Project kick-off: radio-controlled combat robot, 150 g class

We are to build a small wheeled combat robot for clubs and exhibition bouts. It gets a wedge under its opponent, pins it with an overhead claw and pushes it about the arena. Drivers want to see the hold, so the claw grips and does not strike. We expect to make 10 a year.

Targets:
- Mass: 150 g at most, ready to fight. This is the class limit.
- Size with the claw raised: within 120 mm long, 100 mm wide and 135 mm high, to fit the clubs' carrying cases.
- Opponent: up to 150 g, pushed or pinned.
- Driving speed: at least 0.1 m/s.
- Claw opening: at least 55 mm above the wedge.
- Claw force: at least 2 N at the tip, anywhere in the stroke.
- Claw closing time: 3.5 s at most.
- Wedge load: 12 N, for an opponent lying on it under the claw.
- Running time: a quarter of an hour on a charge, from a 4.8 V supply that suits the clubs' chargers.
- Safety: everything stops if the radio signal is lost, and one switch cuts all drives.
- Service: a wheel or the battery changed between bouts in five minutes with hand tools.

The robot runs indoors on a flat, smooth floor. It must work with the clubs' three-channel 27 MHz FM transmitters, which use plug-in crystals. Drivers will stall the motors often, and that must not break anything.

We are a small model-engineering workshop. We have lathes, mills, casting and welding benches and several kinds of 3D printer. Outside firms do moulding, sheet work, circuit boards, plating and painting, and we can buy from hobby, toy and industrial suppliers.

The designer's answer:

**What 150 g leaves to work with**

Three motions are needed: left wheel, right wheel and claw. That matches the three channels. Three 9 g micro servos altered to turn endlessly take about 27 g, and four nickel cells giving 4.8 V take 25 g. A third of the mass is gone before there is any frame.

Four driven wheels would grip better. Two more servos add 18 g to a robot I estimate at 140 g, so they break the limit. I use two rear wheels and let the wedge's lip slide on the floor as the third support.

As a hard case, let the drive drag its own weight and the opponent's at a friction of 0.5: 2.9 N × 0.5 = 1.45 N. At a wheel radius of 15 mm that is 0.011 N m each. A servo gives 0.027 N m lasting and 0.08 N m stalled, so tyre grip sets the limit and not torque. At 500 degrees a second the robot moves at 8.7 rad/s × 15 mm = 0.13 m/s.

**A floor that carries everything**

The drive servos lie flat, outputs outward, with 15.4 mm between their cases. The claw's gear housing stands in that gap.

The chassis is one laser-cut sheet of 1 mm aluminium 5052-H32. Flanges folded up from it hold the servo ears, the claw servo's cradle and the drive leads. Its floor covers about 49 cm² and weighs 13 g; in steel it would weigh 38 g. The floor runs 6° nose down, which leaves 7.9 mm beneath it at the wheel axis and about 0.9 mm at the nose.

The wedge plate is 40 mm wide, 45 mm long and 2 mm thick, at 27°. At 20° the same height would need 16 mm more length, and if that went forward the robot would outgrow the 120 mm case. Two 1 mm supports are tabbed into the floor and welded to floor and plate. With 12 N in mid-span on a strip only 10 mm wide, the plate sees 12 × 39 / 4 / 6.67 = 18 MPa, far below its yield of 193 MPa, or about 90 MPa where welding has softened it.

**Getting 2 N at the tip from a 9 g servo**

The beak's tip is 67 mm from the pivot, so that it lands in the middle of the wedge. The servo's lasting torque, applied directly, gives 0.027 / 0.067 = 0.4 N. The claw needs a reduction.

Two 8:24 stages give 9:1. With the claw fixed to the last gear, and the clutch described below, the tip gets 0.102 / 0.067 = 1.5 N, which is still short. So a second gear on the last shaft, whose teeth drive nothing, works as a crank of 8 mm radius. A 22.5 mm link pulls an axle 16 mm from the claw's pivot. At its weakest, in mid-stroke, this linkage multiplies torque by 1.8 and the tip gets 2.7 N. Near the wedge the crank's lever shrinks to 4.3 mm and the bite rises to as much as 7 N.

The crank turns 155° at 56 degrees a second, so closing takes 2.8 s. The servo makes nearly four turns in that time, and an ordinary servo with a limited arc cannot.

**Letting the servo stall without breaking the gears**

The servo's stall torque would reach the crank as 0.08 × (3 × 0.85)² = 0.52 N m, or 43 N on the last gear's teeth. A toy clutch gear on the middle shaft slips first. I pick each one with a spring balance for 0.04 to 0.05 N m, and the teeth then see 0.05 / 0.004 = 12.5 N at most. The servo needs 0.02 N m to slip the clutch, less than its lasting torque.

The stroke therefore needs no switches. It ends with the beak on the wedge one way and the link's eye on the housing's web the other, and the clutch slips at both ends.

The link's worst load comes if the claw is blocked fully raised, where the crank's lever is only 1.6 mm: 0.128 / 0.0016 = 80 N. The crank axle then bends at the edge of its bearing, 9.4 mm from the link: 80 × 9.4 / 7.2 = 104 MPa. A plastic axle would yield, so the cross axles are aluminium 6061-T6. The link's shank lies 1.8 mm off the line of its eyes and sees 80 / 9.6 + 80 × 1.8 / 7.7 = 27 MPa, against about 45 MPa for printed nylon.

**Three shafts in one housing**

Toy gears of module 1 can be bought in tens, with cross axles and bushes that key and space them. Glued toy bricks could carry the shafts, but every joint would shift the bores. I print the housing in one piece in nylon powder and ream its 5 mm bores in line. At ten a year no mould is justified, and printing forms the deep gear wells that a cutter could hardly reach.

Three more pieces are printed the same way and glued on:
- the top block, which forms the crank's outer bearing
- the servo cradle
- a guard ahead of the gears

The link is also printed. The input shaft and wheel hubs are turned from acetal, and the headed crank pin from brass.

**The claw**

One thick arm would need milling from plate. Two mirrored cheeks of 1 mm sheet, 26 mm apart inside at the heel, lean together and are welded along crown and beak. They make a stiff hollow arm and straddle the gear housing. Raised, the tip stands 63 mm above the wedge's face.

**Receiver and leads**

With its plugs standing up, the receiver board is 17.5 mm tall. Under the wedge there is less than 14 mm, so the board rides on the outside of the left cheek on a foam pad. The two drive leads pass the end of the pivot axle before a tie grips them, so the stroke does not draw on their plugs. The same tie grips the supply pair. The claw servo's lead runs straight up to its plug, so its slack must be tried over the whole stroke.

The board's decoder passes servo pulses only while good frames arrive. A slide switch on the claw cuts all three drives. Two resettable 2 A fuses, one on the pack and one on the board, guard against a short circuit. With everything stalled the servos by themselves would draw 3 × 0.7 = 2.1 A, which may not trip them.

So each drive servo also has a small resettable fuse of its own, soldered to the board in the plus line to its plug. It holds 0.2 A and trips at 0.42 A. If a servo draws 0.2 A running free, the hard push of 0.011 N m takes about 0.2 + 0.5 × 0.011 / 0.08 = 0.27 A, and a long one may open the fuse. A stalled servo has 4.8 / 0.7 = 6.9 ohms, and the fuse adds 2.6 ohms at most, so a stall still draws 4.8 / 9.5 = 0.51 A and opens it.

**Assembly and service**

1. Weld the wedge to the chassis and bolt in the drive servos.
2. Build the gearbox: clutch gear and middle shaft, then input shaft, then crank and top block.
3. Glue on the cradle with the servo's spline in the input shaft, which holds the servo in line while the epoxy sets.
4. Screw the gearbox to the floor from below.
5. Set the welded claw over the housing and push in its two axles.
6. Fit wheels, battery and leads.

A wheel comes off with one M2 screw, and the battery with one cable tie and a plug. The claw servo is held by one screw. With the wheels off, a hole in the cradle lets a pin push the middle shaft out.

**Check against the brief**

- Mass: to be tested. The estimate is 140 g, and the leads could use up most of the 10 g margin.
- Size: met, within 120 × 100 × 135 mm. With the claw raised it is about 107 mm long over the leads, 87 mm wide over the claw servo and 120 mm high at the switch. With the claw down the switch reaches past the lip, for about 115 mm.
- Pushing 150 g: to be tested. The battery sits well forward and takes weight off the driven wheels. Dragging the opponent takes 1.47 × 0.5 = 0.74 N, from tyres that carry only part of the robot's 1.4 N. Their load must be worked out first; if it is too small, tyres with more grip are needed, since the battery has only about 9 mm of room to move back and that would add just 3 g to their load.
- Speed: not shown under load; 0.13 m/s unloaded, without the drive fuses. If a servo draws 0.2 A running free, 4.8 − 0.2 × 6.9 = 3.42 V turn its motor. A drive fuse takes up to 0.2 × 2.6 = 0.52 V of that, which leaves 0.13 × 2.9 / 3.42 = 0.11 m/s. At the hard push's 0.27 A it is 0.13 × 2.2 / 3.42 = 0.08 m/s, under the 0.1 m/s asked. If the measured current bears this out, a faster servo is needed. This is slow for a fight.
- Opening: met, 63 mm against 55 mm.
- Tip force: met by calculation, 2.7 N at the weakest point against 2 N. Joint friction is to be tested.
- Closing time: met unloaded, 2.8 s of the 3.5 s allowed.
- Wedge load: met for the plate at 12 N. The floor round the housing's front screw is the tightest place, at an estimated 80 MPa in a 7 N bite. At 12 N that would be 80 × 12 / 7 = 137 MPa, below yield only where no weld has softened the sheet, so the tacks must stay well clear; to be tested.
- Running time: to be tested. The 0.25 Ah pack allows a mean of 1 A. Whether the clubs' chargers suit its NiMH cells and plug is still to be asked.
- Stop on lost signal: to be tested on a real board. The switch is met.
- Five-minute service: to be tested.
- Transmitter: to be tested. The board has three channels and holes for the crystal's pin sockets.
- Stalling: met for the claw while its clutch slips. The wheels have no clutch; their tyres slip first, but a jammed wheel stalls its servo. With the 2 A fuses alone I would expect the servo to burn out in a long jam, since it pushes at three times its lasting torque and its 0.7 A trips neither. Its own fuse opens at 0.42 A and closes again when it has cooled. Whether it opens soon enough is to be tested before release with a wheel held fast, on a full pack and on a low one, and whether it holds through a long push. The servo's current must be measured before that, and the fuse chosen to suit. If the clutch seized with the claw blocked fully raised, 0.52 / 0.0016 = 325 N would break the link, so the clutch's slip must be checked before each event.

Gears, receiver and leads lie open to the opponent; covers would cost mass. This stays open: a light cover must be drawn and weighed against the margin. Some events also gauge robots in a 4 inch cube. With the claw raised this one is too tall, and over its leads it is too long in any pose, so it would not pass as it stands. The clubs must say whether they need this; if so, claw and leads must be redrawn.

design.py (build123d, millimetres) builds the pieces and their assembly, and ends with product, the parts list, where each made piece names the folder of its shop programs. Its other words: bodies: what moves as one, the first standing still; joins: how the copies of a body hold; joints: a tree, each at 0 in the pose drawn; holds_by: the pair that keeps a setting, or hand, or load; stops: copies that meet at the end of a range; loops: pins that close a linkage; couples: gears, screws, belts and cables; rolls: how it runs on the floor; cables: drawn only; order: each copy with the way it comes from, and how far; show: about six seconds of the product at work; along: threaded on before the wire is fixed; in_place: wound, tied or threaded where it sits; carries: the load of its use; yearly: how many are made in a year; spec: the ratings, loads, sizes and flows of such a product; drives: what moves each axis; tools: tool points with their payload. Part 1 of 2:

FILE: design.py
"""Antweight combat robot: two driven wheels, a wedge, and an overhead claw worked by a servo through a slip clutch, two gear stages and a crank."""
from math import acos, asin, atan2, cos, degrees, hypot, radians, sin, tan

from build123d import *


# Stance. The chassis has its origin on the wheel axis and lies nose down, with the wedge's lip on the floor.
TYRE_D = 30
PITCH = 6
PLAY = 0.3  # end play of what turns
SLIP = 0.2  # clearance of printed and laser-cut fits
LEAD_IN = 0.3

# Toy construction system: studs at 8 mm pitch, cross axle 4.8 mm with 1.8 mm arms
STUD_D, STUD_H, STUD_PITCH = 4.8, 1.7, 8
AXLE_D, AXLE_ARM, AXLE_FILLET = 4.8, 1.8, 0.6
AXLE_GRIP = 0.04  # gears and bushes are tight on the axles
BEARING_D = 5
LONG_AXLE_L, SHORT_AXLE_L = 47.8, 37.6
TOY_W = 7.8  # gear hubs and the long bush
BUSH_D, BUSH_WAIST, BUSH_FLANGE = 7.2, 6.4, 0.8
HALF_BUSH_L = TOY_W / 2
SEAM = 0.4  # the line between two courses of bricks

# Micro servo, 9 g: case 22.8 x 12.2, ear holes 27.8 apart, 21-tooth spline 4.8 mm, M2 horn screw
SERVO_L, SERVO_W = 22.8, 12.2
SERVO_UP, SERVO_DOWN = 6.8, 15.9  # case above and below the ear's underside
SERVO_AXIS = 6.1  # output from the nearer end
EAR_L, EAR_T, EAR_HOLE, EAR_AT = 4.75, 2.5, 2.3, 8.6
COLLAR_D, COLLAR_H, COVER_D, COVER_AT = 11.6, 4, 5.6, 6.6
SPLINE_D, SPLINE_H, SPLINE_TEETH, SPLINE_ROOT = 4.8, 3, 21, 4.35
SPLINE_TOP, SPLINE_TAPPED = SERVO_UP + COLLAR_H + SPLINE_H, 4.5
HORN_D, HORN_CAP, HORN_T = 7.2, 1.2, 1.5
HORN_ARMS, HORN_REACH, HORN_ARM_W = 6, 4.1, 2.8  # star horn, arms cut back
WIRE = 1.1
DRIVE_LEAD_AT, CLAW_LEAD_AT = 4 - SERVO_DOWN, 2
TRIMMER_D, TRIMMER_AT = 4, (-9.5, -11)
DRIVE_Y, CLAW_SERVO_Y = 23.6, 29.3  # undersides of the ears

# Screws: ISO 7045 M2 x 6, DIN 562 square nuts that the servo cases keep from turning, and tapping screws 2.2 x 9.5 in the printed pieces
M2, M2_PITCH, M2_L, M2_HEAD, M2_CLEAR = 2, 0.4, 6, (4, 1.6), 2.2
TAPPER, TAPPER_L, TAPPER_HEAD, TAPPER_CLEAR, TAPPER_PILOT = 2.2, 9.5, (4.2, 1.8), 2.6, 1.7
NUT_FLATS, NUT_T = 4, 1.2

# Wheel
HUB_D, HUB_T = 24, 3.6
HUB_HOLES, HUB_HOLE_D, HUB_HOLE_CIRCLE = 6, 4.8, 16
HUB_DISH_D, HUB_DISH = 21.5, 0.6
HUB_GROOVE_W, HUB_GROOVE_D = 1.3, 22.6
HUB_SLIT_W, HUB_SLIT_L, HUB_SLIT_AT = 1, 3.2, 3.7  # either side of the screw, over two arms of the horn
HORN_SEAT = 1.2  # star pocket in the hub's back
TYRE_ROUND = 1.75
WHEEL_TURN = 8
WHEEL_Y = DRIVE_Y + SPLINE_TOP + HORN_CAP - HORN_SEAT  # inner face

# Chassis, in (forward, left) on its floor
SHEET, RELIEF = 1, 1
BEND_R = SHEET
FLOOR = -SERVO_W / 2
TAIL, NOSE, HALF_WIDTH = -10.9, 67, 33.5
SHOULDERS = [(13, -HALF_WIDTH), (34, -30), (NOSE, -20.8)]
SHELF = [(NOSE, 32), (44, 37)]  # under the battery
TAB_FRONT, TAB_H = -6.5, 8  # tabs for the drive servos' ears
TAB_Y = DRIVE_Y - SHEET - BEND_R
WALL_HALF, WALL_H = 19.5, 10.6  # back wall
GROMMET_BORE, GROMMET_HOLE, GROMMET_D, GROMMET_L = 4.2, 6, 8, 3  # for the drive servos' leads
LEAD_SLIT = 2  # lets a lead in from above, since its plug won't pass
STRUT_BACK, STRUT_FRONT, STRUT_Y, STRUT_H, STRUT_RAKE = 10.2, 16.2, 32, 20, 1
STRUT_SCREW, STRUT_HOLE = (12.8, 12), 3  # (forward, up); wide, so that the screw leaves the cradle where it has set
HOUSING_SCREWS = [(-2.5, 2.5), (16.5, -5)]
PEG_AT, PEG_D = (7, -2.5), 3
SPARE_HOLES = [((21, 26.5), 4), ((25, -28.8), 2)]
FLANGE_FOOT = FLOOR + BEND_R
DRIVE_LEAD_Y = DRIVE_Y + DRIVE_LEAD_AT

# Wedge
WEDGE_L, WEDGE_W, WEDGE_T, WEDGE_SLOPE = 45, 40, 2, 27
LIP_X, LIP_T = 74.5, 0.5
SUPPORT_AT, SUPPORT_L = 33.2, 31
SUPPORT_TABS, SUPPORT_TAB_L = (7, 21), 5
SUPPORT_HOLE_D, SUPPORT_ROW, SUPPORT_ROW_PITCH, SUPPORT_ROW_SLOPE, SUPPORT_LOW_HOLE = 3, (3.5, 8.5), 5.9, 18.5, (4.8, 3.2)
SUPPORT_Y = (WEDGE_W - SHEET) / 2

# Toy gears, module 1, moulded: the teeth stand in the middle of the hub
MODULE, PRESSURE_ANGLE, SHIFT, BACKLASH = 1, 20, 0.2, 0.1
PINION_TEETH, GEAR_TEETH = 8, 24
PINION_D, GEAR_D, GEAR_T, GEAR_HUB_D = 10, 25.6, 3.8, 6
HUB_PROUD = (TOY_W - GEAR_T) / 2
CENTRES = MODULE * (PINION_TEETH + GEAR_TEETH) / 2
CRANK_R = STUD_PITCH  # the spur gear's two outer axle holes
GEAR_HOLE_D, GEAR_RING_D, GEAR_RIM_D, GEAR_RECESS = 4.8, 6.4, 18.6, 1.2
CROWN_T, CROWN_RING_D, CROWN_RING_H, CROWN_CONE = 6, 20.2, 1.6, 2  # the crown's teeth are spur teeth with a coned back
CROWN_RECESS_D, CROWN_BACK, CROWN_FACE = 18, 2.4, 1.2  # recesses in back and face
CLUTCH_D, CLUTCH_HUB_D = 18, 14  # drum and hub of the clutch gear on the lay shaft
CLUTCH_SLIP = (0.04, 0.05)  # N m; such gears slip between 0.025 and 0.05, and are picked with a spring balance
STUB_L, STUB_POINT = 5.8, 0.6  # cross ends of input shaft and crank pin
JOURNAL_D, SOCKET_D = 4.8, 6.9  # input shaft; its shoulder keeps it on the spline
SPLINE_SEAT, SPLINE_PLAY = 3.6, 0.1  # for the servo's 21-tooth spline, on which the shaft may rock 2 degrees

# Shafts, in (forward, up) on the chassis. The claw servo, in line with the crank, drives down to the lay shaft and up again, 9:1
CRANK_AT = (10, 28)
LAY_AT = (CRANK_AT[0], CRANK_AT[1] - CENTRES)
PIVOT_AT = (-7.5, 25)

# Gear housing: two walls of brick courses on a sill between the drive servos, and the outer bracket, in one piece
LEFT_WALL_IN, RIGHT_WALL_IN, WALL_OUT = 6.3, 7.2, 12.7
RIGHT_FACE = 16.2  # the right wall is thicker round the crank's bearing, below the cheek's way
RIGHT_FACE_BACK = [(9.5, 31.8), (5.8, 28.8), (3, 24)]
SILL_HALF, SILL_BACK, SILL_TOP = 7.5, -6, 8
ROOF = SERVO_W / 2 + SLIP  # underside of what bridges the drive servos
HOUSING_FRONT, LEG_BACK, HOUSING_STEP, UPPER_FRONT, UPPER_BACK = 20.3, 17, 22, 17, -7
RIGHT_TOP, LEFT_TOP = 31.8, 33.4
PIVOT_BOSS_R, HEEL_BACK = 5, -4
STUDS_AT, RIGHT_STUD_AT = (13, 5, -3), 14.5
WEB_FRONT, WEB_KNEE = 4, 18  # joins the walls behind the gears; its top is the crank's stop
WELL_PLAY = 0.4  # a gear laid in its well lies so far under its bore, until the axle's point lifts it
COURSES = (15.8, HOUSING_STEP)
TENON, TENON_L = (2.6, 3.6), 3
FRONT_TENON, BACK_TENON = (17.6, 11.5), (2.4, 11.5)
GLUE_GAP = 0.4  # round the cradle's tenons, so that the input shaft, and not the tenons, places the servo
BEAM = (4.4, 5.4)  # carries the cradle
GEAR_Y = DRIVE_Y - SERVO_DOWN - PLAY  # left ends of the hubs of clutch gear and servo pinion, which reach into the left wall

# Outer bracket, top block, gear guard, servo cradle
BRACKET_Y, BRACKET_T = 32.5, 4
BRACKET_BACK, BRACKET_FRONT, BRACKET_TOP, BRACKET_BAR = 2, 18.6, 20.5, 14.5
LOBE_BACK, LOBE_BOTTOM, LOBE_ROUND = 6, 3.2, 4
BRIDGE_TOP = 14.8  # joins bracket and wall, round the lay pinion
BLOCK_L, BLOCK_H, BLOCK_ROUND = 15.8, 12, 5
BLOCK_PIN_D, BLOCK_PIN_PITCH = 2, 10
GUARD_W, GUARD_L, GUARD_H, GUARD_WALL = 7, 22, 10.5, 1.2
GUARD_Y, GUARD_BOTTOM = -12, 3.5
CRADLE_IN, CRADLE_BACK, CRADLE_FRONT = 21.5, 0.2, 20
CRADLE_BACK_TOP, CRADLE_FRONT_TOP, CRADLE_FRONT_IN = 36, 30, 28.5
EAR_BOSS_D, EAR_BOSS_Y = 4.6, 19
DRIFT_AT, DRIFT_D = (LAY_AT[0] - 1, LAY_AT[1]), 2.5  # a pin through here pushes the lay shaft out

# Link and crank pin
LINK_L, LINK_T, LINK_EYE_D, LINK_BOSS_D = 22.5, 2, 8.4, 7.6
LINK_W = 4.8  # the shank lies flush with the tops of the eyes, and so passes over the end of the crank axle
PIN_JOURNAL_L = LINK_T + PLAY
PIN_HEAD_D, PIN_HEAD_T = 6, 0.8  # keeps the link on the pin, and off the teeth beside it
CRANK_END = GEAR_Y - HUB_PROUD - GEAR_T - 2 * PLAY  # left ends of crank axle and crank pin
LINK_Y = CRANK_END - PIN_HEAD_T  # left face of the shank
CRANK_Y = LINK_Y - PIN_JOURNAL_L  # left end of the crank gear's hub

# Claw cheeks, in the flat, from the pivot
CHEEK_Y = 13  # inner faces at the heel
BOSS_L = CHEEK_Y - PLAY - LINK_Y  # of the link
LEVER, LEVER_ANGLE = 16, 131  # pivot to the link's axle
CLAW_OPEN = -1  # the link's eye lies on the web
LEAN, LEAN_R, LEAN_START = 14.5, 20, 17.5
LEAN_END = LEAN_START + radians(LEAN) * (LEAN_R + SHEET / 2)
WELD_GAP = 0.1
CROWN = LEAN_END + (CHEEK_Y - WELD_GAP / 2 - LEAN_R * (1 - cos(radians(LEAN)))) / sin(radians(LEAN))
HEEL = [(0.8, LEAN_START), (1.8, 13), (5.5, 7.5), (7, -2), (3.5, -8), (-3, -9.5), (-18, 6), (-19.5, LEAN_START)]
CREASE_TOP, CREASE_L, CREASE_RAKE, BEAK_ANGLE = (28, CROWN), 12, 22, 10.7
CREASE_FOOT = (CREASE_TOP[0] - CREASE_L * sin(radians(CREASE_RAKE)), CROWN - CREASE_L * cos(radians(CREASE_RAKE)))
BACK = [(-20, LEAN_END), (-20, 35), (-11.5, 54), (-6, 59.5), (3, 66), (14.5, CROWN), CREASE_TOP]
THROAT = [(0.3, LEAN_END), (-0.5, 28.5), (-0.3, 34.5), (7.5, 52), CREASE_FOOT]  # two arcs; the lower one is set back to clear the input shaft
BEAK = [(0, 0), (26, -10), (29, -14), (0, -CREASE_L)]  # from the top of the crease

# Receiver, on the outside of the left cheek; on the board x points back and y up
BOARD_W, BOARD_H, BOARD_T, BOARD_ROUND = 24, 35, 1, 1
BOARD_AT, PAD_T = (-6, 41), 3
PAD = [(-17, 25), (-2, 25), (-2, 36), (5, 51), (5, 58), (-17, 58)]  # keeps every pin off the bare cheek
PIN_PITCH, PIN_SQUARE, PIN_SOCKET, PIN_HOLE = 2.54, 0.64, 0.61, 1  # servo plug standard
CHANNELS = 3
HEADER_AT, HEADER_PIN, HEADER_TAIL = (6.5, 12.5), 6, 2
PLUG_L = 14
SWITCH_PADS, SUPPLY_PADS, AERIAL_PAD = (-8, 15), (-8, 11), (10.2, 6.4)
CRYSTAL_AT, CRYSTAL_PITCH = (-6.9, 7.2), 3.8  # pin sockets for a plug-in crystal HC-52/U
FUSE_SIZE, FUSE_Y = (1.6, 3.2, 0.8), 1  # one for each drive servo, below its column of the header
SWITCH_AT, SWITCH_TILT, SWITCH_SIZE, SWITCH_CAP = (-32, 24, 16), -17, (14, 9, 6), 3
SLIDER, SLIDER_AT, SLIDER_TRAVEL = (4.5, 2.5, 3), 6, 2.5
SWITCH_SCREWS, SWITCH_TAPPED = (-5.5, -11.5), 5.7  # from beneath
SHELF_T, SHELF_HALF, SHELF_FOOT, SHELF_FOOT_H, SHELF_LAND = 2, 4, (4, 17), 7, 3  # the switch's bracket, and its foot on the left cheek
SWITCH_WIRE, SUPPLY_WIRE = 1.7, 1.3
TIE_W, TIE_T, TIE_HEAD, TIE_AT = 2.5, 1, (3.6, 5, 4.7), 32
LOOM_W = 2 * WIRE + SUPPLY_WIRE + SEAM  # the tie also grips two servo leads and the supply pair, behind the board

# Battery: four nickel cells, two end to end on two, in a sleeve, with tape over their tabs
CELL_D, PACK_L, TAPE_T, TAPE_LAP = 11, 39.4, 0.3, 2.5
PACK_AT, PACK_YAW, PACK_TIE_AT = (50, 30.3), -12, 3
PACK_H = 2 * CELL_D
TIE_SLOT = (TIE_W + 1, TIE_T + 1)
PACK_BAND = 16  # an outer sleeve round the middle bridges the two rows
PACK_BEADS, BEAD_D, BEAD_H = (10.5, 15.5), 3.6, 0.6  # solder joints of the fuse strap, under the sleeve
SOCKET_AT, SOCKET_TILT, SOCKET_L = (10, 38, 75), 21, 3  # plug and socket hang in the supply lead, over the claw servo and outside the bite
BATTERY_PLUG = (11.5, 5, 3.6)
PLUG_KEY, PLUG_KEY_AT = (1, 0.6), -1  # a tongue that stops the plug going on reversed


def polar(length, angle, start=(0, 0)):
    return start[0] + length * cos(radians(angle)), start[1] + length * sin(radians(angle))


def bearing_of(a, b):
    return degrees(atan2(b[1] - a[1], b[0] - a[0]))


def elbow(start, first, end, second):
    """The direction of an arm of length first, from start, whose end lies second from end."""
    span = hypot(end[0] - start[0], end[1] - start[1])
    return bearing_of(start, end) - degrees(acos((span**2 + first**2 - second**2) / (2 * span * first)))


def side_view(forward, up):
    """Where a point of the chassis stands, as (x, z)."""
    return polar(up, 90 - PITCH, polar(forward, -PITCH, (0, TYRE_D / 2)))


def across(at, y, turn=0, way=-1):
    """A place on a transverse axis through (x, z): the piece's z points along way * y, and its x is turned up from the horizontal."""
    return Plane((at[0], y, at[1]), x_dir=(cos(radians(turn)), 0, sin(radians(turn))), z_dir=(0, way, 0)).location


def upright(y):
    """A sketch plane in (forward, up); what is extruded from it grows to the right."""
    return Plane.XZ.offset(-y)


CHASSIS = Location((0, 0, TYRE_D / 2), (0, PITCH, 0))
WEDGE = Location((LIP_X, 0, LIP_T * cos(radians(WEDGE_SLOPE))), (0, WEDGE_SLOPE, 0))
PACK = Location((*PACK_AT, FLOOR), (0, 0, PACK_YAW))
CROWN_Y = BRACKET_T - BRACKET_Y + PLAY + CROWN_T  # face of the crown gear
WHEEL, CRANK, LAY, PIVOT = side_view(0, 0), side_view(*CRANK_AT), side_view(*LAY_AT), side_view(*PIVOT_AT)

# The linkage with the claw raised, and the turn of each shaft that keeps the teeth in mesh
KNUCKLE = polar(LEVER, LEVER_ANGLE, PIVOT)
CRANK_ANGLE = elbow(CRANK, CRANK_R, KNUCKLE, LINK_L)
CRANK_PIN = polar(CRANK_R, CRANK_ANGLE, CRANK)
STAGE = GEAR_TEETH / PINION_TEETH
DOWN = bearing_of(CRANK, LAY)
LAY_TURN = DOWN + 180 + 180 / PINION_TEETH - STAGE * (CRANK_ANGLE - DOWN)
INPUT_TURN = DOWN + 180 / PINION_TEETH - STAGE * (LAY_TURN - DOWN - 180)

# Outer faces of the left cheek above its bend and beyond its crease
LEANING = Pos(0, LEAN_START, LEAN_R + SHEET) * Rot(LEAN, 0, 0) * Pos(0, -LEAN_END, -LEAN_R - SHEET)
CREASE = LEANING * Pos(*CREASE_TOP) * Rot(0, 0, -CREASE_RAKE)
BEAK_FACE = CREASE * Pos(0, 0, BEND_R + SHEET) * Rot(0, -BEAK_ANGLE, 0) * Pos(0, 0, -BEND_R - SHEET)
LEFT_CHEEK, RIGHT_CHEEK = across(PIVOT, CHEEK_Y + SHEET), across(PIVOT, -CHEEK_Y - SHEET)
BOARD = LEFT_CHEEK * LEANING * Pos(*BOARD_AT, -PAD_T) * Rot(0, 180, 0)
SWITCH = Pos(*SWITCH_AT) * Rot(0, 0, SWITCH_TILT)
SHELF_PLACE = BOARD * SWITCH * Pos(0, -SWITCH_SIZE[1] / 2, 0) * Rot(-90, 0, 0)
SOCKET = across((SOCKET_AT[0], SOCKET_AT[2]), SOCKET_AT[1], 180 - SOCKET_TILT, 1)

# The stroke ends with the beak on the wedge. Play and spring let the crank run on until the link's shank lies on the end of the crank axle, short of the dead centre
TIP = (LEFT_CHEEK * BEAK_FACE * Pos(*BEAK[2], SHEET)).position
PIVOT_HEIGHT = (WEDGE.inverse() * across(PIVOT, 0)).position.Z
CLAW_SHUT = bearing_of(PIVOT, (TIP.X, TIP.Z)) + WEDGE_SLOPE + degrees(asin(PIVOT_HEIGHT / hypot(TIP.X - PIVOT[0], TIP.Z - PIVOT[1])))
CRANK_OPEN, CRANK_SHUT = (CRANK_ANGLE - elbow(CRANK, CRANK_R, polar(LEVER, LEVER_ANGLE - claw, PIVOT), LINK_L) for claw in (CLAW_OPEN, CLAW_SHUT))
WEB_TOP = polar(CRANK_R, CRANK_ANGLE - CRANK_OPEN + PITCH, CRANK_AT)[1] - LINK_EYE_D / 2

# Flanges of the chassis: the bend's start and end (clockwise from above), the outline, and the holes as (along, up, diameter, slit to the top)
TAB_W, STRUT_W = TAB_FRONT - TAIL, STRUT_FRONT - STRUT_BACK
TAB_OUTLINE = [(0, 0), (TAB_W, 0), (TAB_W, TAB_H), (0, TAB_H)]
STRUT_OUTLINE = [(0, 0), (STRUT_W, 0), (STRUT_W - STRUT_RAKE, STRUT_H), (0, STRUT_H)]
FLANGES = {
    "right tab": ((TAB_FRONT, -TAB_Y), (TAIL, -TAB_Y), TAB_OUTLINE, [(TAB_FRONT + EAR_AT, -FLANGE_FOOT, M2_CLEAR, 0)]),
    "left tab": ((TAIL, TAB_Y), (TAB_FRONT, TAB_Y), TAB_OUTLINE, [(-EAR_AT - TAIL, -FLANGE_FOOT, M2_CLEAR, 0)]),
    "strut": ((STRUT_BACK, STRUT_Y), (STRUT_FRONT, STRUT_Y), STRUT_OUTLINE, [(STRUT_SCREW[0] - STRUT_BACK, STRUT_SCREW[1] - FLANGE_FOOT, STRUT_HOLE, 0)]),
    "back wall": ((TAIL, -WALL_HALF), (TAIL, WALL_HALF), [(0, 0), (2 * WALL_HALF, 0), (2 * WALL_HALF, WALL_H), (0, WALL_H)],
                  [(WALL_HALF + side * DRIVE_LEAD_Y, -FLANGE_FOOT, GROMMET_HOLE, LEAD_SLIT) for side in (-1, 1)]),
}
SHELF_BEND, FOOT_W = SWITCH_AT[2] + PAD_T - 2 * SHELF_T, SHELF_FOOT[1] - SHELF_FOOT[0]
SHELF_FLANGES = {"foot": (*[(x, SHELF_BEND) for x in SHELF_FOOT], [(0, 0), (FOOT_W, 0), (FOOT_W, SHELF_FOOT_H), (0, SHELF_FOOT_H)], [])}


def cross(more=0.0):
    """Section of the toy cross axle, larger by more."""
    with BuildSketch() as section:
        Rectangle(AXLE_D + 1, AXLE_ARM + more)
        Rectangle(AXLE_ARM + more, AXLE_D + 1)
        Circle((AXLE_D + more) / 2, mode=Mode.INTERSECT)
        fillet(section.vertices().sort_by_distance((0, 0, 0))[:4], AXLE_FILLET - more / 2)
    return section.sketch


def involute(teeth, shift, tip_d):
    """Outline of a spur gear with a tooth on the x axis."""
    pitch_r, angle = MODULE * teeth / 2, radians(PRESSURE_ANGLE)
    base_r, root_r = pitch_r * cos(angle), pitch_r + MODULE * (shift - 1.25)
    thickness = MODULE * (radians(90) + 2 * shift * tan(angle)) - BACKLASH
    radii = [base_r + (tip_d / 2 - base_r) * (k / 4) ** 1.5 for k in range(5)]
    halves = [degrees(thickness / (2 * pitch_r) + tan(angle) - angle - tan(a) + a) for a in (acos(base_r / r) for r in radii)]
    with BuildSketch() as outline:
        with BuildLine():
            for middle in (360 * k / teeth for k in range(teeth)):
                for side in (-1, 1):
                    Line(polar(root_r, middle + side * halves[0]), polar(base_r, middle + side * halves[0]))
                    Spline(*[polar(r, middle + side * half) for r, half in zip(radii, halves)])
                CenterArc((0, 0), tip_d / 2, middle - halves[-1], 2 * halves[-1])
                CenterArc((0, 0), root_r, middle + halves[0], 360 / teeth - 2 * halves[0])
        make_face()
    return outline.sketch


def spline_section(more=0.0):
    """The servo's 21-tooth spline, larger by more."""
    step = 360 / SPLINE_TEETH
    flanks = ((SPLINE_ROOT, -0.4), (SPLINE_D, -0.1), (SPLINE_D, 0.1), (SPLINE_ROOT, 0.4))
    with BuildSketch() as section:
        Polygon(*[polar((d + more) / 2, step * (k + share)) for k in range(SPLINE_TEETH) for d, share in flanks], align=None)
    return section.sketch


def star(more=0.0):
    """Outline of the horn, larger by more; its arms lie between the holes of the hub."""
    with BuildSketch() as outline:
        Circle((HORN_D + more) / 2)
        with PolarLocations(HORN_REACH / 2, HORN_ARMS, 180 / HORN_ARMS):
            SlotCenterToCenter(HORN_REACH, HORN_ARM_W + more)
    return outline.sketch


def floor_outline():
    """The flat floor of the chassis, with its reliefs, slots and holes."""
    notch = TAB_FRONT + RELIEF
    with BuildSketch() as floor:
        Polygon((TAIL, -TAB_Y), (notch, -TAB_Y), (notch, -HALF_WIDTH), *SHOULDERS, *SHELF, (STRUT_FRONT + RELIEF, SHELF[-1][1]), (STRUT_FRONT + RELIEF, STRUT_Y),
                (STRUT_BACK - RELIEF, STRUT_Y), (STRUT_BACK - RELIEF, HALF_WIDTH), (notch, HALF_WIDTH), (notch, TAB_Y), (TAIL, TAB_Y), align=None)
        with Locations(*[(TAB_FRONT + RELIEF / 2, side * TAB_Y) for side in (-1, 1)], (STRUT_BACK - RELIEF / 2, STRUT_Y), (STRUT_FRONT + RELIEF / 2, STRUT_Y)):
            SlotCenterToCenter(RELIEF, RELIEF, rotation=90, mode=Mode.SUBTRACT)
        with Locations(*[(SUPPORT_AT + tab, side * SUPPORT_Y) for tab in SUPPORT_TABS for side in (-1, 1)]):
            Rectangle(SUPPORT_TAB_L + SLIP, SHEET + SLIP, mode=Mode.SUBTRACT)
        with Locations(Location(PACK_AT, PACK_YAW) * Pos(PACK_TIE_AT, -(CELL_D + TIE_SLOT[1]) / 2 - TAPE_T + SLIP)):
            Rectangle(*TIE_SLOT, mode=Mode.SUBTRACT)
        for at, d in [*SPARE_HOLES, (PEG_AT, PEG_D + SLIP), *[(at, TAPPER_CLEAR) for at in HOUSING_SCREWS]]:
            with Locations(at):
                Circle(d / 2, mode=Mode.SUBTRACT)
    return floor.sketch


def flange_outline(corners, holes):
    with BuildSketch() as flange:
        Polygon(*corners, align=None)
        fillet(flange.vertices().group_by(Axis.Y)[-1], SHEET)
        for along, up, d, slit in holes:
            with Locations((along, up)):
                Circle(d / 2, mode=Mode.SUBTRACT)
                if slit:
                    Rectangle(slit, WALL_H, align=(Align.CENTER, Align.MIN), mode=Mode.SUBTRACT)
    return flange.sketch


def folded(outline, top, flanges, thickness):
    """A sheet with its upper face at top, and flanges folded up from it at an inner radius of one thickness."""
    inner, outer = thickness, 2 * thickness
    with BuildPart() as sheet:
        extrude(Pos(0, 0, top) * outline, thickness, dir=(0, 0, -1))
        for start, end, corners, holes in flanges.values():
            along = Vector(end) - Vector(start)
            outward = Vector(0, 0, 1).cross(along).normalized()
            with BuildSketch(Plane((*start, top + inner), x_dir=outward, z_dir=along)):
                Circle(outer)
                Circle(inner, mode=Mode.SUBTRACT)
                Rectangle(outer, outer, align=(Align.MIN, Align.MAX), mode=Mode.INTERSECT)
            extrude(amount=along.length)
            face = Plane(Vector(*start, top + inner) + outward * outer, x_dir=along, z_dir=-outward)
            extrude(face * flange_outline(corners, holes), thickness, dir=-outward)
    return sheet.part


def make_chassis():
    return folded(floor_outline(), FLOOR, FLANGES, SHEET)


def shelf_outline():
    (front, back), nose, land = SHELF_FOOT, -SWITCH_SIZE[0] - SHEET, SHELF_BEND - SHELF_LAND
    with BuildSketch() as shelf:
        Polygon((nose, -SHELF_HALF), (0, -SHELF_HALF), (back, land), (back, SHELF_BEND), (front, SHELF_BEND), (front, land), (SWITCH_SCREWS[0], SHELF_HALF), (nose, SHELF_HALF), align=None)
        fillet([v for v in shelf.vertices() if v.Y < SHELF_BEND - SHEET], SHELF_T)
        with Locations(*[(x, 0) for x in SWITCH_SCREWS]):
            Circle(M2_CLEAR / 2, mode=Mode.SUBTRACT)
    return shelf.sketch


def make_switch_bracket():
    return folded(shelf_outline(), 0, SHELF_FLANGES, SHELF_T)


def support_outline():
    underside = (CHASSIS.inverse() * WEDGE * Pos(0, 0, -WEDGE_T)).position
    slope = tan(radians(WEDGE_SLOPE - PITCH))
    height = underside.Z - FLOOR + (underside.X - SUPPORT_AT) * slope
    with BuildSketch() as support:
        Polygon((0, 0), (SUPPORT_L, 0), (SUPPORT_L, height - SUPPORT_L * slope), (0, height), align=None)
        with Locations(*[(tab, -SHEET / 2) for tab in SUPPORT_TABS]):
            Rectangle(SUPPORT_TAB_L, SHEET)
        with Locations(SUPPORT_LOW_HOLE, *[polar(k * SUPPORT_ROW_PITCH, -SUPPORT_ROW_SLOPE, SUPPORT_ROW) for k in range(4)]):
            Circle(SUPPORT_HOLE_D / 2, mode=Mode.SUBTRACT)
    return support.sketch


def make_wedge_support():
    with BuildPart() as support:
        extrude(support_outline(), SHEET)
    return support.part


def make_wedge_plate():
    bevel = (WEDGE_T - LIP_T) / tan(radians(WEDGE_SLOPE))  # lies flat on the floor
    with BuildPart() as plate:
        with BuildSketch(Plane.XZ):
            Polygon((0, 0), (-WEDGE_L, 0), (-WEDGE_L, -WEDGE_T), (-bevel, -WEDGE_T), (0, -LIP_T), align=None)
        extrude(amount=WEDGE_W / 2, both=True)
    return plate.part


def heel_outline():
    with BuildSketch() as heel:
        Polygon(*HEEL[::-1], align=None)
        fillet(heel.vertices().sort_by(Axis.Y)[:4], 4)
        with Locations((0, 0), polar(LEVER, LEVER_ANGLE)):
            add(cross(SLIP), mode=Mode.SUBTRACT)
    return heel.sketch


def sickle_outline():
    with BuildSketch() as sickle:
        with BuildLine():
            Polyline(THROAT[0], *BACK, CREASE_FOOT)
            ThreePointArc(*THROAT[:3])
            ThreePointArc(*THROAT[2:])
        make_face()
    return sickle.sketch


def beak_outline():
    with BuildSketch() as beak:
        Polygon(*BEAK[::-1], align=None)
    return beak.sketch


def make_left_cheek():
    with BuildPart() as cheek:
        extrude(heel_outline(), SHEET, dir=(0, 0, 1))
        for share in (0, 0.25, 0.5, 0.75, 1):  # the rolled bend that leans the cheek inward
            back, front = (low + (high - low) * share for low, high in ((HEEL[-1][0], BACK[0][0]), (HEEL[0][0], THROAT[0][0])))
            with BuildSketch(Plane(Pos(0, LEAN_START, LEAN_R + SHEET) * Rot(LEAN * share + 90, 0, 0))):
                with Locations((back, -LEAN_R - SHEET)):
                    Rectangle(front - back, SHEET, align=Align.MIN)
        loft()
        extrude(LEANING * sickle_outline(), SHEET, dir=Plane(LEANING).z_dir)
        with BuildSketch(Plane(CREASE * Rot(0, 90, 0))):
            Rectangle(SHEET, CREASE_L, align=Align.MAX)
        revolve(axis=Axis((CREASE * Pos(0, 0, BEND_R + SHEET)).position, -Plane(CREASE).y_dir), revolution_arc=BEAK_ANGLE)
        extrude(BEAK_FACE * beak_outline(), SHEET, dir=Plane(BEAK_FACE).z_dir)
    return cheek.part


def make_right_cheek():
    left = make_left_cheek()
    with BuildPart() as cheek:
        mirror(left, Plane.XY)
    return cheek.part


def make_gear_housing():
    with BuildPart() as housing:
        for y, thickness, top in ((-RIGHT_WALL_IN, WALL_OUT - RIGHT_WALL_IN, RIGHT_TOP), (WALL_OUT, WALL_OUT - LEFT_WALL_IN, LEFT_TOP)):
            with BuildSketch(upright(y)):
                Polygon((HEEL_BACK, ROOF), (LEG_BACK, ROOF), (LEG_BACK, FLOOR), (HOUSING_FRONT, FLOOR), (HOUSING_FRONT, HOUSING_STEP), (UPPER_FRONT, HOUSING_STEP),
                        (UPPER_FRONT, top), (UPPER_BACK, top), (UPPER_BACK, PIVOT_AT[1] - PIVOT_BOSS_R), (HEEL_BACK, COURSES[0]), align=None)
                with Locations(PIVOT_AT):
                    Circle(PIVOT_BOSS_R)
            extrude(amount=thickness)
        with Locations(*[(HOUSING_FRONT, side * WALL_OUT, z) for z in COURSES for side in (-1, 1)]):
            Box(3 * HOUSING_FRONT, 2 * SEAM, SEAM, align=(Align.CENTER, Align.CENTER, Align.MIN), mode=Mode.SUBTRACT)
        with BuildSketch(upright(SEAM - WALL_OUT)):
            Polygon((RIGHT_FACE_BACK[-1][0], BRIDGE_TOP), (UPPER_FRONT, BRIDGE_TOP), (UPPER_FRONT, RIGHT_TOP), *RIGHT_FACE_BACK, align=None)
        extrude(amount=RIGHT_FACE - WALL_OUT + SEAM)
        with Locations(*[(x, (LEFT_WALL_IN + WALL_OUT) / 2, LEFT_TOP) for x in STUDS_AT], (RIGHT_STUD_AT, -WALL_OUT, RIGHT_TOP)):
            Cylinder(STUD_D / 2, STUD_H, align=(Align.CENTER, Align.CENTER, Align.MIN))
        with BuildSketch(upright(SILL_HALF)):  # sill and web
            Polygon((SILL_BACK, FLOOR), (HOUSING_FRONT, FLOOR), (HOUSING_FRONT, SILL_TOP), (WEB_FRONT, SILL_TOP), (WEB_FRONT, WEB_TOP), (HEEL_BACK, WEB_TOP),
                    (HEEL_BACK, PIVOT_AT[1] - PIVOT_BOSS_R), (SILL_BACK, WEB_KNEE), align=None)
        extrude(amount=2 * SILL_HALF)
        with BuildSketch(upright(LEFT_WALL_IN)):  # well for the clutch gear, which goes in from the front and then aside into the wall
            with Locations(LAY_AT):
                Circle(GEAR_D / 2 + WELL_PLAY)
                Rectangle(GEAR_D, GEAR_D + 2 * WELL_PLAY, align=(Align.MIN, Align.CENTER))
        extrude(amount=TOY_W + 2 * PLAY, mode=Mode.SUBTRACT)
        with BuildSketch(upright(GEAR_Y + PLAY)):  # seats for the clutch's drum and the servo pinion's hub
            for at, d in ((LAY_AT, CLUTCH_D), (CRANK_AT, GEAR_HUB_D)):
                with Locations(at):
                    Circle(d / 2 + WELL_PLAY)
        extrude(amount=HUB_PROUD, mode=Mode.SUBTRACT)
        # Well for the crank gear's teeth, open to the lay shaft, and for its bosses
        for at, d, width in ((CRANK_AT, GEAR_D, HUB_PROUD + GEAR_T), (LAY_AT, GEAR_HUB_D, HUB_PROUD + GEAR_T), (CRANK_AT, 2 * CRANK_R + GEAR_HUB_D, TOY_W)):
            with BuildSketch(upright(CRANK_Y + PLAY)):
                with Locations(at):
                    Circle(d / 2 + WELL_PLAY)
                    Rectangle(d + 2 * WELL_PLAY, GEAR_D, align=(Align.CENTER, Align.MIN))
            extrude(amount=width + 2 * PLAY, mode=Mode.SUBTRACT)
        with Locations((*PEG_AT, FLOOR)):
            Cone(PEG_D / 2 - LEAD_IN, PEG_D / 2, SHEET, align=(Align.CENTER, Align.CENTER, Align.MAX))
        with Locations((HOUSING_FRONT, -(RIGHT_WALL_IN + WALL_OUT) / 2, GUARD_BOTTOM + GUARD_H / 2)):
            Box(TENON_L, *TENON, align=(Align.MIN, Align.CENTER, Align.CENTER))
        with BuildSketch(upright(BRACKET_T - BRACKET_Y)) as bracket:
            Polygon((BRACKET_BACK, BRACKET_TOP), (BRACKET_BACK, BRACKET_BAR), (LOBE_BACK, BRACKET_BAR), (LOBE_BACK, LAY_AT[1] - BEARING_D / 2 - 1), (LOBE_BACK + LOBE_ROUND + 1, LOBE_BOTTOM),
                    (BRACKET_FRONT, LOBE_BOTTOM), (BRACKET_FRONT, BRACKET_TOP), align=None)
            fillet(bracket.vertices().group_by(Axis.Y)[0], LOBE_ROUND)
        extrude(amount=BRACKET_T)
        with Locations((0, -DRIVE_Y - SERVO_UP - SLIP, ROOF)):  # the lobe hooks over the drive servo
            Box(2 * HOUSING_FRONT, BRACKET_T, SERVO_W, align=(Align.CENTER, Align.MIN, Align.MAX), mode=Mode.SUBTRACT)
        with Locations((BRACKET_BACK, -WALL_OUT, ROOF)):
            Box(BRACKET_FRONT - BRACKET_BACK, BRACKET_Y - BRACKET_T - WALL_OUT, BRIDGE_TOP - ROOF, align=(Align.MIN, Align.MAX, Align.MIN))
        with Locations((LAY_AT[0], CROWN_Y - CROWN_T + TOY_W / 2, LAY_AT[1])):  # well for the lay pinion's teeth
            Box(PINION_D + 2 * WELL_PLAY, GEAR_T + 2 * WELL_PLAY, 2 * PINION_D, mode=Mode.SUBTRACT)
        with BuildSketch(upright(-RIGHT_FACE)):  # saddle for its hub
            with Locations(LAY_AT):
                Circle(GEAR_HUB_D / 2 + WELL_PLAY)
                Rectangle(GEAR_HUB_D + 2 * WELL_PLAY, GEAR_HUB_D, align=(Align.CENTER, Align.MIN))
        extrude(amount=BRACKET_Y - BRACKET_T - RIGHT_FACE, mode=Mode.SUBTRACT)
        with Locations((CRANK_AT[0], BRACKET_T / 2 - BRACKET_Y, BRACKET_TOP)):  # pins for the top block
            with GridLocations(BLOCK_PIN_PITCH, 0, 2, 1):
                Cylinder(BLOCK_PIN_D / 2, 2 * TENON_L)
        for at, side, face in ((PIVOT_AT, -1, WALL_OUT), (PIVOT_AT, 1, WALL_OUT), (LAY_AT, -1, BRACKET_Y), (LAY_AT, -1, RIGHT_FACE), (LAY_AT, 1, WALL_OUT), (CRANK_AT, -1, RIGHT_FACE), (CRANK_AT, 1, WALL_OUT)):
            with Locations(across(at, side * face, way=side)):
                CounterSinkHole(BEARING_D / 2, BEARING_D / 2 + LEAD_IN, face - LEFT_WALL_IN, 90)
        with Locations(*[(x, WALL_OUT, z) for x, z in (FRONT_TENON, BACK_TENON)]):
            Box(TENON[0] + 2 * GLUE_GAP, 2 * (TENON_L + SLIP), TENON[1] + 2 * GLUE_GAP, mode=Mode.SUBTRACT)
        with Locations(*[(*at, FLOOR) for at in HOUSING_SCREWS]):
            Cylinder(TAPPER_PILOT / 2, 2 * TAPPER_L, mode=Mode.SUBTRACT)
    return housing.part


def make_top_block():
    with BuildPart() as block:
        Box(BLOCK_L, BRACKET_T, BLOCK_H, align=(Align.CENTER, Align.CENTER, Align.MIN))
        fillet(block.edges().filter_by(Axis.Y).group_by(Axis.Z)[-1], BLOCK_ROUND)
        with GridLocations(BLOCK_PIN_PITCH, 0, 2, 1):
            Cylinder(BLOCK_PIN_D / 2 + SLIP, 2 * (TENON_L + SLIP), mode=Mode.SUBTRACT)
        with Locations(across((0, CRANK_AT[1] - BRACKET_TOP), -BRACKET_T / 2)):
            CounterSinkHole(BEARING_D / 2, BEARING_D / 2 + LEAD_IN, BRACKET_T, 90)
    return block.part


def make_gear_guard():
    tenon_y = -(RIGHT_WALL_IN + WALL_OUT) / 2 - GUARD_Y
    with BuildPart() as guard:
        Box(GUARD_W, GUARD_L, GUARD_H, align=(Align.MIN, Align.CENTER, Align.MIN))
        with Locations((GUARD_W / 2, 0, GUARD_H)):
            with GridLocations(0, STUD_PITCH, 1, 3):
                Cylinder(STUD_D / 2, 2 * STUD_H)
        with BuildSketch(Plane.XY.offset(GUARD_H / 3)):
            with Locations((GUARD_W / 2, 0)):
                Rectangle(GUARD_W + 1, GUARD_L + 1)
                Rectangle(GUARD_W - SEAM, GUARD_L - SEAM, mode=Mode.SUBTRACT)
        extrude(amount=-SEAM, mode=Mode.SUBTRACT)
        with Locations((GUARD_W / 2, -GUARD_L / 2 + GUARD_WALL, 0)):  # hollow beneath
            Box(GUARD_W - 2 * GUARD_WALL, STUD_PITCH, GUARD_H - GUARD_WALL, align=(Align.CENTER, Align.MIN, Align.MIN), mode=Mode.SUBTRACT)
        with Locations((0, tenon_y, GUARD_H / 2)):
            Box(2 * (TENON_L + SLIP), TENON[0] + SLIP, TENON[1] + SLIP, mode=Mode.SUBTRACT)
    return guard.part


def make_servo_cradle():
    out, seat, ear_screw = STRUT_Y + BEND_R, CRANK_AT[1] - SERVO_AXIS - SLIP, (CRANK_AT[0], CRANK_AT[1] - EAR_AT)
    with BuildPart() as cradle:
        with BuildSketch(upright(out)):
            Polygon((CRADLE_BACK, ROOF), (CRADLE_FRONT, ROOF), (CRADLE_FRONT, CRADLE_FRONT_TOP), (CRANK_AT[0], CRADLE_FRONT_TOP), (CRANK_AT[0], CRADLE_BACK_TOP), (CRADLE_BACK, CRADLE_BACK_TOP), align=None)
        extrude(amount=out - CRADLE_IN)
        with Locations((CRANK_AT[0], CRADLE_IN, seat)):
            Box(SERVO_W + 2 * SLIP, out, SERVO_L, align=(Align.CENTER, Align.MIN, Align.MIN), mode=Mode.SUBTRACT)
            Box(CRADLE_FRONT, CRADLE_FRONT_IN - CRADLE_IN, SERVO_L, align=Align.MIN, mode=Mode.SUBTRACT)
        with Locations((CRANK_AT[0], CLAW_SERVO_Y - EAR_T, seat - EAR_L)):  # the ear seats here
            Box(SERVO_W + 2 * SLIP, out, SERVO_L, align=(Align.CENTER, Align.MIN, Align.MIN), mode=Mode.SUBTRACT)
        with Locations(*[(x, WALL_OUT, z) for x, z in (FRONT_TENON, BACK_TENON)]):
            Box(BEAM[0], CRADLE_IN - WALL_OUT, BEAM[1], align=(Align.CENTER, Align.MIN, Align.CENTER))
            Box(TENON[0], 2 * TENON_L, TENON[1])
        with Locations(across(ear_screw, CRADLE_IN)):
            Cylinder(EAR_BOSS_D / 2, CRADLE_IN - EAR_BOSS_Y, align=(Align.CENTER, Align.CENTER, Align.MIN))
        with Locations(across(ear_screw, CLAW_SERVO_Y - EAR_T, way=1), across(STRUT_SCREW, out, way=1)):
            Hole(TAPPER_PILOT / 2, TAPPER_L)
        with Locations(across(DRIFT_AT, out, way=1)):
            Hole(DRIFT_D / 2, out - CRADLE_IN)
    return cradle.part


JOURNAL_L = WALL_OUT + PLAY - GEAR_Y
INPUT_L = CLAW_SERVO_Y - SERVO_UP - COLLAR_H - PLAY - GEAR_Y  # journal and socket


def cross_stub():
    with BuildPart() as stub:
        Cylinder(AXLE_D / 2, STUB_L, align=(Align.CENTER, Align.CENTER, Align.MIN))
        chamfer(stub.edges().sort_by(Axis.Z)[-1], STUB_POINT)
        extrude(cross(), STUB_L, mode=Mode.INTERSECT)
    return stub.part


def make_input_shaft():
    with BuildPart() as shaft:
        with Locations((0, 0, -JOURNAL_L)):
            Cylinder(SOCKET_D / 2, INPUT_L - JOURNAL_L, align=(Align.CENTER, Align.CENTER, Align.MAX))
        chamfer(shaft.edges().filter_by(GeomType.CIRCLE), LEAD_IN)
        Cylinder(JOURNAL_D / 2, JOURNAL_L, align=(Align.CENTER, Align.CENTER, Align.MAX))
        add(cross_stub())
        extrude(Pos(0, 0, -INPUT_L) * spline_section(SPLINE_PLAY), SPLINE_SEAT, mode=Mode.SUBTRACT)
    return shaft.part


def make_link():
    """The boss reaches to the left cheek, and keeps the link square on the claw's axle."""
    with BuildPart() as link:
        with BuildSketch() as outline:
            with Locations((0, 0), (LINK_L, 0)):
                Circle(LINK_EYE_D / 2)
            with Locations((0, -LINK_EYE_D / 2)):
                Rectangle(LINK_L, LINK_W, align=Align.MIN)
            fillet([v for v in outline.vertices() if 0 < v.X < LINK_L and v.Y > 0.1], LINK_T)
        extrude(amount=LINK_T)
        with Locations((LINK_L, 0)):
            Cylinder(LINK_BOSS_D / 2, BOSS_L, align=(Align.CENTER, Align.CENTER, Align.MAX))
        with Locations((0, 0, LINK_T), (LINK_L, 0, LINK_T)):
            CounterSinkHole(BEARING_D / 2, BEARING_D / 2 + LEAD_IN, counter_sink_angle=90)
    return link.part


def make_crank_pin():
    with BuildPart() as pin:
        Cylinder(AXLE_D / 2, PIN_JOURNAL_L, align=(Align.CENTER, Align.CENTER, Align.MAX))
        with Locations((0, 0, -PIN_JOURNAL_L)):
            Cylinder(PIN_HEAD_D / 2, PIN_HEAD_T, align=(Align.CENTER, Align.CENTER, Align.MAX))
        add(cross_stub())
    return pin.part


def make_wheel_hub():
    with BuildPart() as hub:
        with BuildSketch(Plane.XZ):
            Rectangle(HUB_D / 2, HUB_T, align=Align.MIN)
            with Locations((HUB_D / 2, HUB_T / 2)):
                Rectangle(HUB_D - HUB_GROOVE_D, HUB_GROOVE_W, mode=Mode.SUBTRACT)
            with Locations((0, HUB_T)):
                Rectangle(HUB_DISH_D, 2 * HUB_DISH, mode=Mode.SUBTRACT)
        revolve(axis=Axis.Z)
        Hole(M2_CLEAR / 2)
        with PolarLocations(HUB_HOLE_CIRCLE / 2, HUB_HOLES):
            Hole(HUB_HOLE_D / 2)
        extrude(star(SLIP / 2), HORN_SEAT, mode=Mode.SUBTRACT)
        with BuildSketch():
            with PolarLocations(HUB_SLIT_AT, 2, 180 / HORN_ARMS):
                SlotOverall(HUB_SLIT_L, HUB_SLIT_W)
        extrude(amount=HUB_T, mode=Mode.SUBTRACT)
    return hub.part


HEADER_PINS = [(HEADER_AT[0] + (column - 1) * PIN_PITCH, HEADER_AT[1] + (row - 1) * PIN_PITCH) for column in range(CHANNELS) for row in range(3)]
WIRE_HOLES = [(x + side * PIN_PITCH / 2, y) for x, y in (SWITCH_PADS, SUPPLY_PADS) for side in (-1, 1)]
CRYSTAL_PINS = [(CRYSTAL_AT[0] + side * CRYSTAL_PITCH / 2, CRYSTAL_AT[1]) for side in (1, -1)]


def make_receiver_board():
    with BuildPart() as board:
        with BuildSketch():
            RectangleRounded(BOARD_W, BOARD_H, BOARD_ROUND)
            with Locations(*HEADER_PINS, *WIRE_HOLES, *CRYSTAL_PINS, AERIAL_PAD):
                Circle(PIN_HOLE / 2, mode=Mode.SUBTRACT)
        extrude(amount=BOARD_T)
    return board.part


def pad_outline():
    with BuildSketch() as pad:
        Polygon(*PAD, align=None)
        fillet(pad.vertices(), PAD_T / 2)
    return pad.sketch


def make_foam_pad():
    with BuildPart() as pad:
        extrude(pad_outline(), PAD_T)
    return pad.part


# Bought pieces


def axle_hole(length):
    """The room for a cross axle in a toy part, with its lead-in at both ends."""
    with BuildPart() as room:
        extrude(cross(-AXLE_GRIP), length)
        with Locations(Pos(0, 0, 0), Pos(0, 0, length) * Rot(180, 0, 0)):
            Cone(AXLE_D / 2 - LEAD_IN, AXLE_D / 2 - 4 * LEAD_IN, 3 * LEAD_IN, align=(Align.CENTER, Align.CENTER, Align.MIN))
    return room.part


def gear_centre():
    """The hub, and the rings round the four pin holes."""
    with BuildSketch() as centre:
        Circle(GEAR_HUB_D / 2)
        with GridLocations(STUD_PITCH, STUD_PITCH, 2, 2):
            Circle(GEAR_RING_D / 2)
    return centre.sketch


def make_spur_gear():
    with BuildPart() as gear:
        extrude(Pos(0, 0, HUB_PROUD) * involute(GEAR_TEETH, -SHIFT, GEAR_D), GEAR_T)
        with Locations((0, 0, HUB_PROUD), (0, 0, HUB_PROUD + GEAR_T)):
            Cylinder(GEAR_RIM_D / 2, 2 * GEAR_RECESS, mode=Mode.SUBTRACT)
        extrude(gear_centre(), TOY_W)
        with GridLocations(2 * CRANK_R, 0, 2, 1):
            Cylinder(GEAR_HUB_D / 2, TOY_W, align=(Align.CENTER, Align.CENTER, Align.MIN))
        with GridLocations(STUD_PITCH, STUD_PITCH, 2, 2):
            Hole(GEAR_HOLE_D / 2)
        hole = axle_hole(TOY_W)
        with GridLocations(CRANK_R, 0, 3, 1):
            add(hole, mode=Mode.SUBTRACT)
    return gear.part


def make_crown_gear():
    shoulder, hub_end = CROWN_T - CROWN_RING_H, Pos(0, 0, CROWN_T - TOY_W)
    with BuildPart() as gear:
        with BuildSketch(Plane.XZ):
            Polygon((0, CROWN_FACE), (CROWN_RECESS_D / 2, CROWN_FACE), (CROWN_RECESS_D / 2, 0), (GEAR_D / 2 + 1, 0), (GEAR_D / 2 + 1, shoulder - CROWN_CONE), (GEAR_D / 2, shoulder - CROWN_CONE),
                    (CROWN_RING_D / 2, shoulder), (CROWN_RING_D / 2, CROWN_T), (CROWN_RECESS_D / 2, CROWN_T), (CROWN_RECESS_D / 2, CROWN_T - CROWN_BACK), (0, CROWN_T - CROWN_BACK), align=None)
        revolve(axis=Axis.Z)
        extrude(involute(GEAR_TEETH, -SHIFT, GEAR_D), CROWN_T, mode=Mode.INTERSECT)
        extrude(hub_end * gear_centre(), TOY_W)
        with GridLocations(STUD_PITCH, STUD_PITCH, 2, 2):
            Hole(GEAR_HOLE_D / 2)
        add(hub_end * axle_hole(TOY_W), mode=Mode.SUBTRACT)
    return gear.part


def make_clutch_gear():
    """The toothed drum. The spring that rubs between it and its hub lies inside the unit."""
    with BuildPart() as gear:
        extrude(Pos(0, 0, HUB_PROUD) * involute(GEAR_TEETH, -SHIFT, GEAR_D), GEAR_T)
        Cylinder(CLUTCH_D / 2, TOY_W, align=(Align.CENTER, Align.CENTER, Align.MIN))
        Hole(CLUTCH_HUB_D / 2)
    return gear.part


def make_clutch_hub():
    with BuildPart() as hub:
        Cylinder(CLUTCH_HUB_D / 2, TOY_W, align=(Align.CENTER, Align.CENTER, Align.MIN))
        add(axle_hole(TOY_W), mode=Mode.SUBTRACT)
    return hub.part


def make_pinion():
    with BuildPart() as pinion:
        extrude(Pos(0, 0, HUB_PROUD) * involute(PINION_TEETH, SHIFT, PINION_D), GEAR_T)
        Cylinder(GEAR_HUB_D / 2, TOY_W, align=(Align.CENTER, Align.CENTER, Align.MIN))
        add(axle_hole(TOY_W), mode=Mode.SUBTRACT)
    return pinion.part


def make_servo_pinion():
    """The outer hub is cut off flush with the teeth, to clear the link"""
    whole = make_pinion()
    with BuildPart() as pinion:
        add(whole)
        split(bisect_by=Plane.XY.offset(HUB_PROUD + GEAR_T), keep=Keep.BOTTOM)
    return pinion.part


def bush(length):
    with BuildPart() as body:
        with BuildSketch(Plane.XZ):
            Rectangle(BUSH_D / 2, length, align=Align.MIN)
            with Locations((BUSH_WAIST / 2, BUSH_FLANGE)):
                Rectangle(BUSH_D, length - 2 * BUSH_FLANGE, align=Align.MIN, mode=Mode.SUBTRACT)
        revolve(axis=Axis.Z)
        add(axle_hole(length), mode=Mode.SUBTRACT)
    return body.part


def make_half_bush():
    return bush(HALF_BUSH_L)


def make_long_bush():
    return bush(TOY_W)

def make_tyre():
    with BuildPart() as tyre:
        with BuildSketch(Plane.XZ) as section:
            with Locations((HUB_D / 2, 0)):
                Rectangle((TYRE_D - HUB_D) / 2, HUB_T, align=Align.MIN)
            fillet(section.vertices().group_by(Axis.X)[-1], TYRE_ROUND)
            with Locations((HUB_D / 2, HUB_T / 2)):
                Rectangle(HUB_D - HUB_GROOVE_D, HUB_GROOVE_W)
        revolve(axis=Axis.Z)
    return tyre.part


def make_grommet():
    with BuildPart() as grommet:
        with BuildSketch(Plane.XZ) as section:
            with Locations((GROMMET_BORE / 2, 0)):
                Rectangle((GROMMET_D - GROMMET_BORE) / 2, GROMMET_L, align=(Align.MIN, Align.CENTER))
            fillet(section.vertices(), SHEET / 2)
            with Locations((GROMMET_HOLE / 2, 0)):
                Rectangle(GROMMET_D, SHEET, align=(Align.MIN, Align.CENTER), mode=Mode.SUBTRACT)
        revolve(axis=Axis.Z)
        Box(GROMMET_D, SLIP, 2 * GROMMET_L, align=(Align.MAX, Align.CENTER, Align.CENTER), mode=Mode.SUBTRACT)
    return grommet.part


def axle(length):
    with BuildPart() as bar:
        with BuildSketch(Plane.XZ) as envelope:
            Rectangle(AXLE_D / 2 + LEAD_IN, length, align=Align.MIN)
            chamfer(envelope.vertices().group_by(Axis.X)[-1], 3 * LEAD_IN)
        revolve(axis=Axis.Z)
        extrude(cross(), length, mode=Mode.INTERSECT)
    return bar.part


def make_long_axle():
    return axle(LONG_AXLE_L)


def make_crank_axle():
    return axle(SHORT_AXLE_L)


def servo_case(lead_x, lead_z, trimmer=False):
    """The ear at the long end is cut off, to save room."""
    middle = SERVO_AXIS - SERVO_L / 2
    with BuildPart() as case:
        with BuildSketch(Plane.XY.offset(-SERVO_DOWN)):
            with Locations((middle, 0)):
                RectangleRounded(SERVO_L, SERVO_W, 0.6)
        extrude(amount=SERVO_DOWN + SERVO_UP)
        for z in (SERVO_UP / 2 + 1, 2 - SERVO_DOWN):  # seams between lid, middle and floor
            with BuildSketch(Plane.XY.offset(z)):
                with Locations((middle, 0)):
                    Rectangle(SERVO_L + 1, SERVO_W + 1)
                    Rectangle(SERVO_L - 0.5, SERVO_W - 0.5, mode=Mode.SUBTRACT)
            extrude(amount=0.25, mode=Mode.SUBTRACT)
        with BuildSketch():
            with Locations((SERVO_AXIS, 0)):
                RectangleRounded(2 * EAR_L, SERVO_W, 1)
            with Locations((EAR_AT, 0)):
                Circle(EAR_HOLE / 2, mode=Mode.SUBTRACT)
        extrude(amount=EAR_T)
        with BuildSketch(Plane.XY.offset(SERVO_UP)):
            Circle(COLLAR_D / 2)
            with Locations((-COVER_AT, 0)):
                Circle(COVER_D / 2)
        extrude(amount=COLLAR_H)
        with Locations((0, 0, SERVO_UP + COLLAR_H)):
            Hole(SPLINE_D / 2 + 0.05, COLLAR_H)
        with Locations((lead_x, 0, lead_z)):
            Box(3, 3 * WIRE + 0.6, WIRE + 0.6, mode=Mode.SUBTRACT)
        if trimmer:
            with Locations(across(TRIMMER_AT, SERVO_W / 2, way=1)):
                Hole(TRIMMER_D / 2, 1)
    return case.part


def make_drive_servo_case():
    return servo_case(SERVO_AXIS, DRIVE_LEAD_AT)


def make_claw_servo_case():
    return servo_case(SERVO_AXIS - SERVO_L, CLAW_LEAD_AT, trimmer=True)


def make_servo_output():
    with BuildPart() as output:
        with Locations((0, 0, SERVO_UP + 0.1)):
            Cylinder(SPLINE_D / 2, COLLAR_H, align=(Align.CENTER, Align.CENTER, Align.MIN))
        extrude(Pos(0, 0, SPLINE_TOP) * spline_section(), -SPLINE_H)
        with Locations((0, 0, SPLINE_TOP)):
            Hole(M2 / 2, SPLINE_TAPPED)
    return output.part


def make_servo_trimmer():
    with BuildPart() as trimmer:
        Cylinder(TRIMMER_D / 2, 2)
        with Locations((0, 0, 1)):
            Box(0.6, TRIMMER_D - 1.5, 1, mode=Mode.SUBTRACT)
    return trimmer.part


def make_servo_horn():
    with BuildPart() as horn:
        extrude(Pos(0, 0, HORN_CAP) * star(), -HORN_T)
        Cylinder(HORN_D / 2, SPLINE_H - 0.5, align=(Align.CENTER, Align.CENTER, Align.MAX))
        extrude(spline_section(), -SPLINE_H, mode=Mode.SUBTRACT)
        Hole(M2_CLEAR / 2)
    return horn.part


def pan_screw(d, length, head, point):
    with BuildPart() as screw:
        Cylinder(head[0] / 2, head[1], align=(Align.CENTER, Align.CENTER, Align.MIN))
        fillet(screw.edges().sort_by(Axis.Z)[-1], head[1] / 2)
        Cylinder(d / 2, length, align=(Align.CENTER, Align.CENTER, Align.MAX))
        chamfer(screw.edges().sort_by(Axis.Z)[0], point)
        with Locations((0, 0, head[1])):
            Box(d, d / 4, head[1], mode=Mode.SUBTRACT)
            Box(d / 4, d, head[1], mode=Mode.SUBTRACT)
    return screw.part


def make_machine_screw():
    return pan_screw(M2, M2_L, M2_HEAD, 0.25)


def make_nut():
    with BuildPart() as nut:
        with BuildSketch():
            Rectangle(NUT_FLATS, NUT_FLATS)
            Circle(M2 / 2, mode=Mode.SUBTRACT)
        extrude(amount=NUT_T)
    return nut.part


def make_tapping_screw():
    return pan_screw(TAPPER, TAPPER_L, TAPPER_HEAD, 0.9)


def make_servo_header():
    with BuildPart() as header:
        Box(CHANNELS * PIN_PITCH, 3 * PIN_PITCH, PIN_PITCH, align=(Align.CENTER, Align.CENTER, Align.MIN))
        with BuildSketch(Plane.XY.offset(-HEADER_TAIL)):
            with GridLocations(PIN_PITCH, PIN_PITCH, CHANNELS, 3):
                Rectangle(PIN_SQUARE, PIN_SQUARE)
        extrude(amount=HEADER_TAIL + PIN_PITCH + HEADER_PIN)
    return header.part


def make_servo_plug():
    with BuildPart() as plug:
        Box(PIN_PITCH - 0.1, 3 * PIN_PITCH, PLUG_L, align=(Align.CENTER, Align.CENTER, Align.MIN))
        chamfer(plug.edges().filter_by(Axis.Z).group_by(Axis.X)[0], 0.6)  # key
        with GridLocations(0, PIN_PITCH, 1, 3):
            Box(PIN_SOCKET, PIN_SOCKET, 2 * HEADER_PIN + 1, mode=Mode.SUBTRACT)
    return plug.part


def make_drive_fuse():
    with BuildPart() as fuse:
        Box(*FUSE_SIZE, align=(Align.CENTER, Align.CENTER, Align.MIN))
    return fuse.part
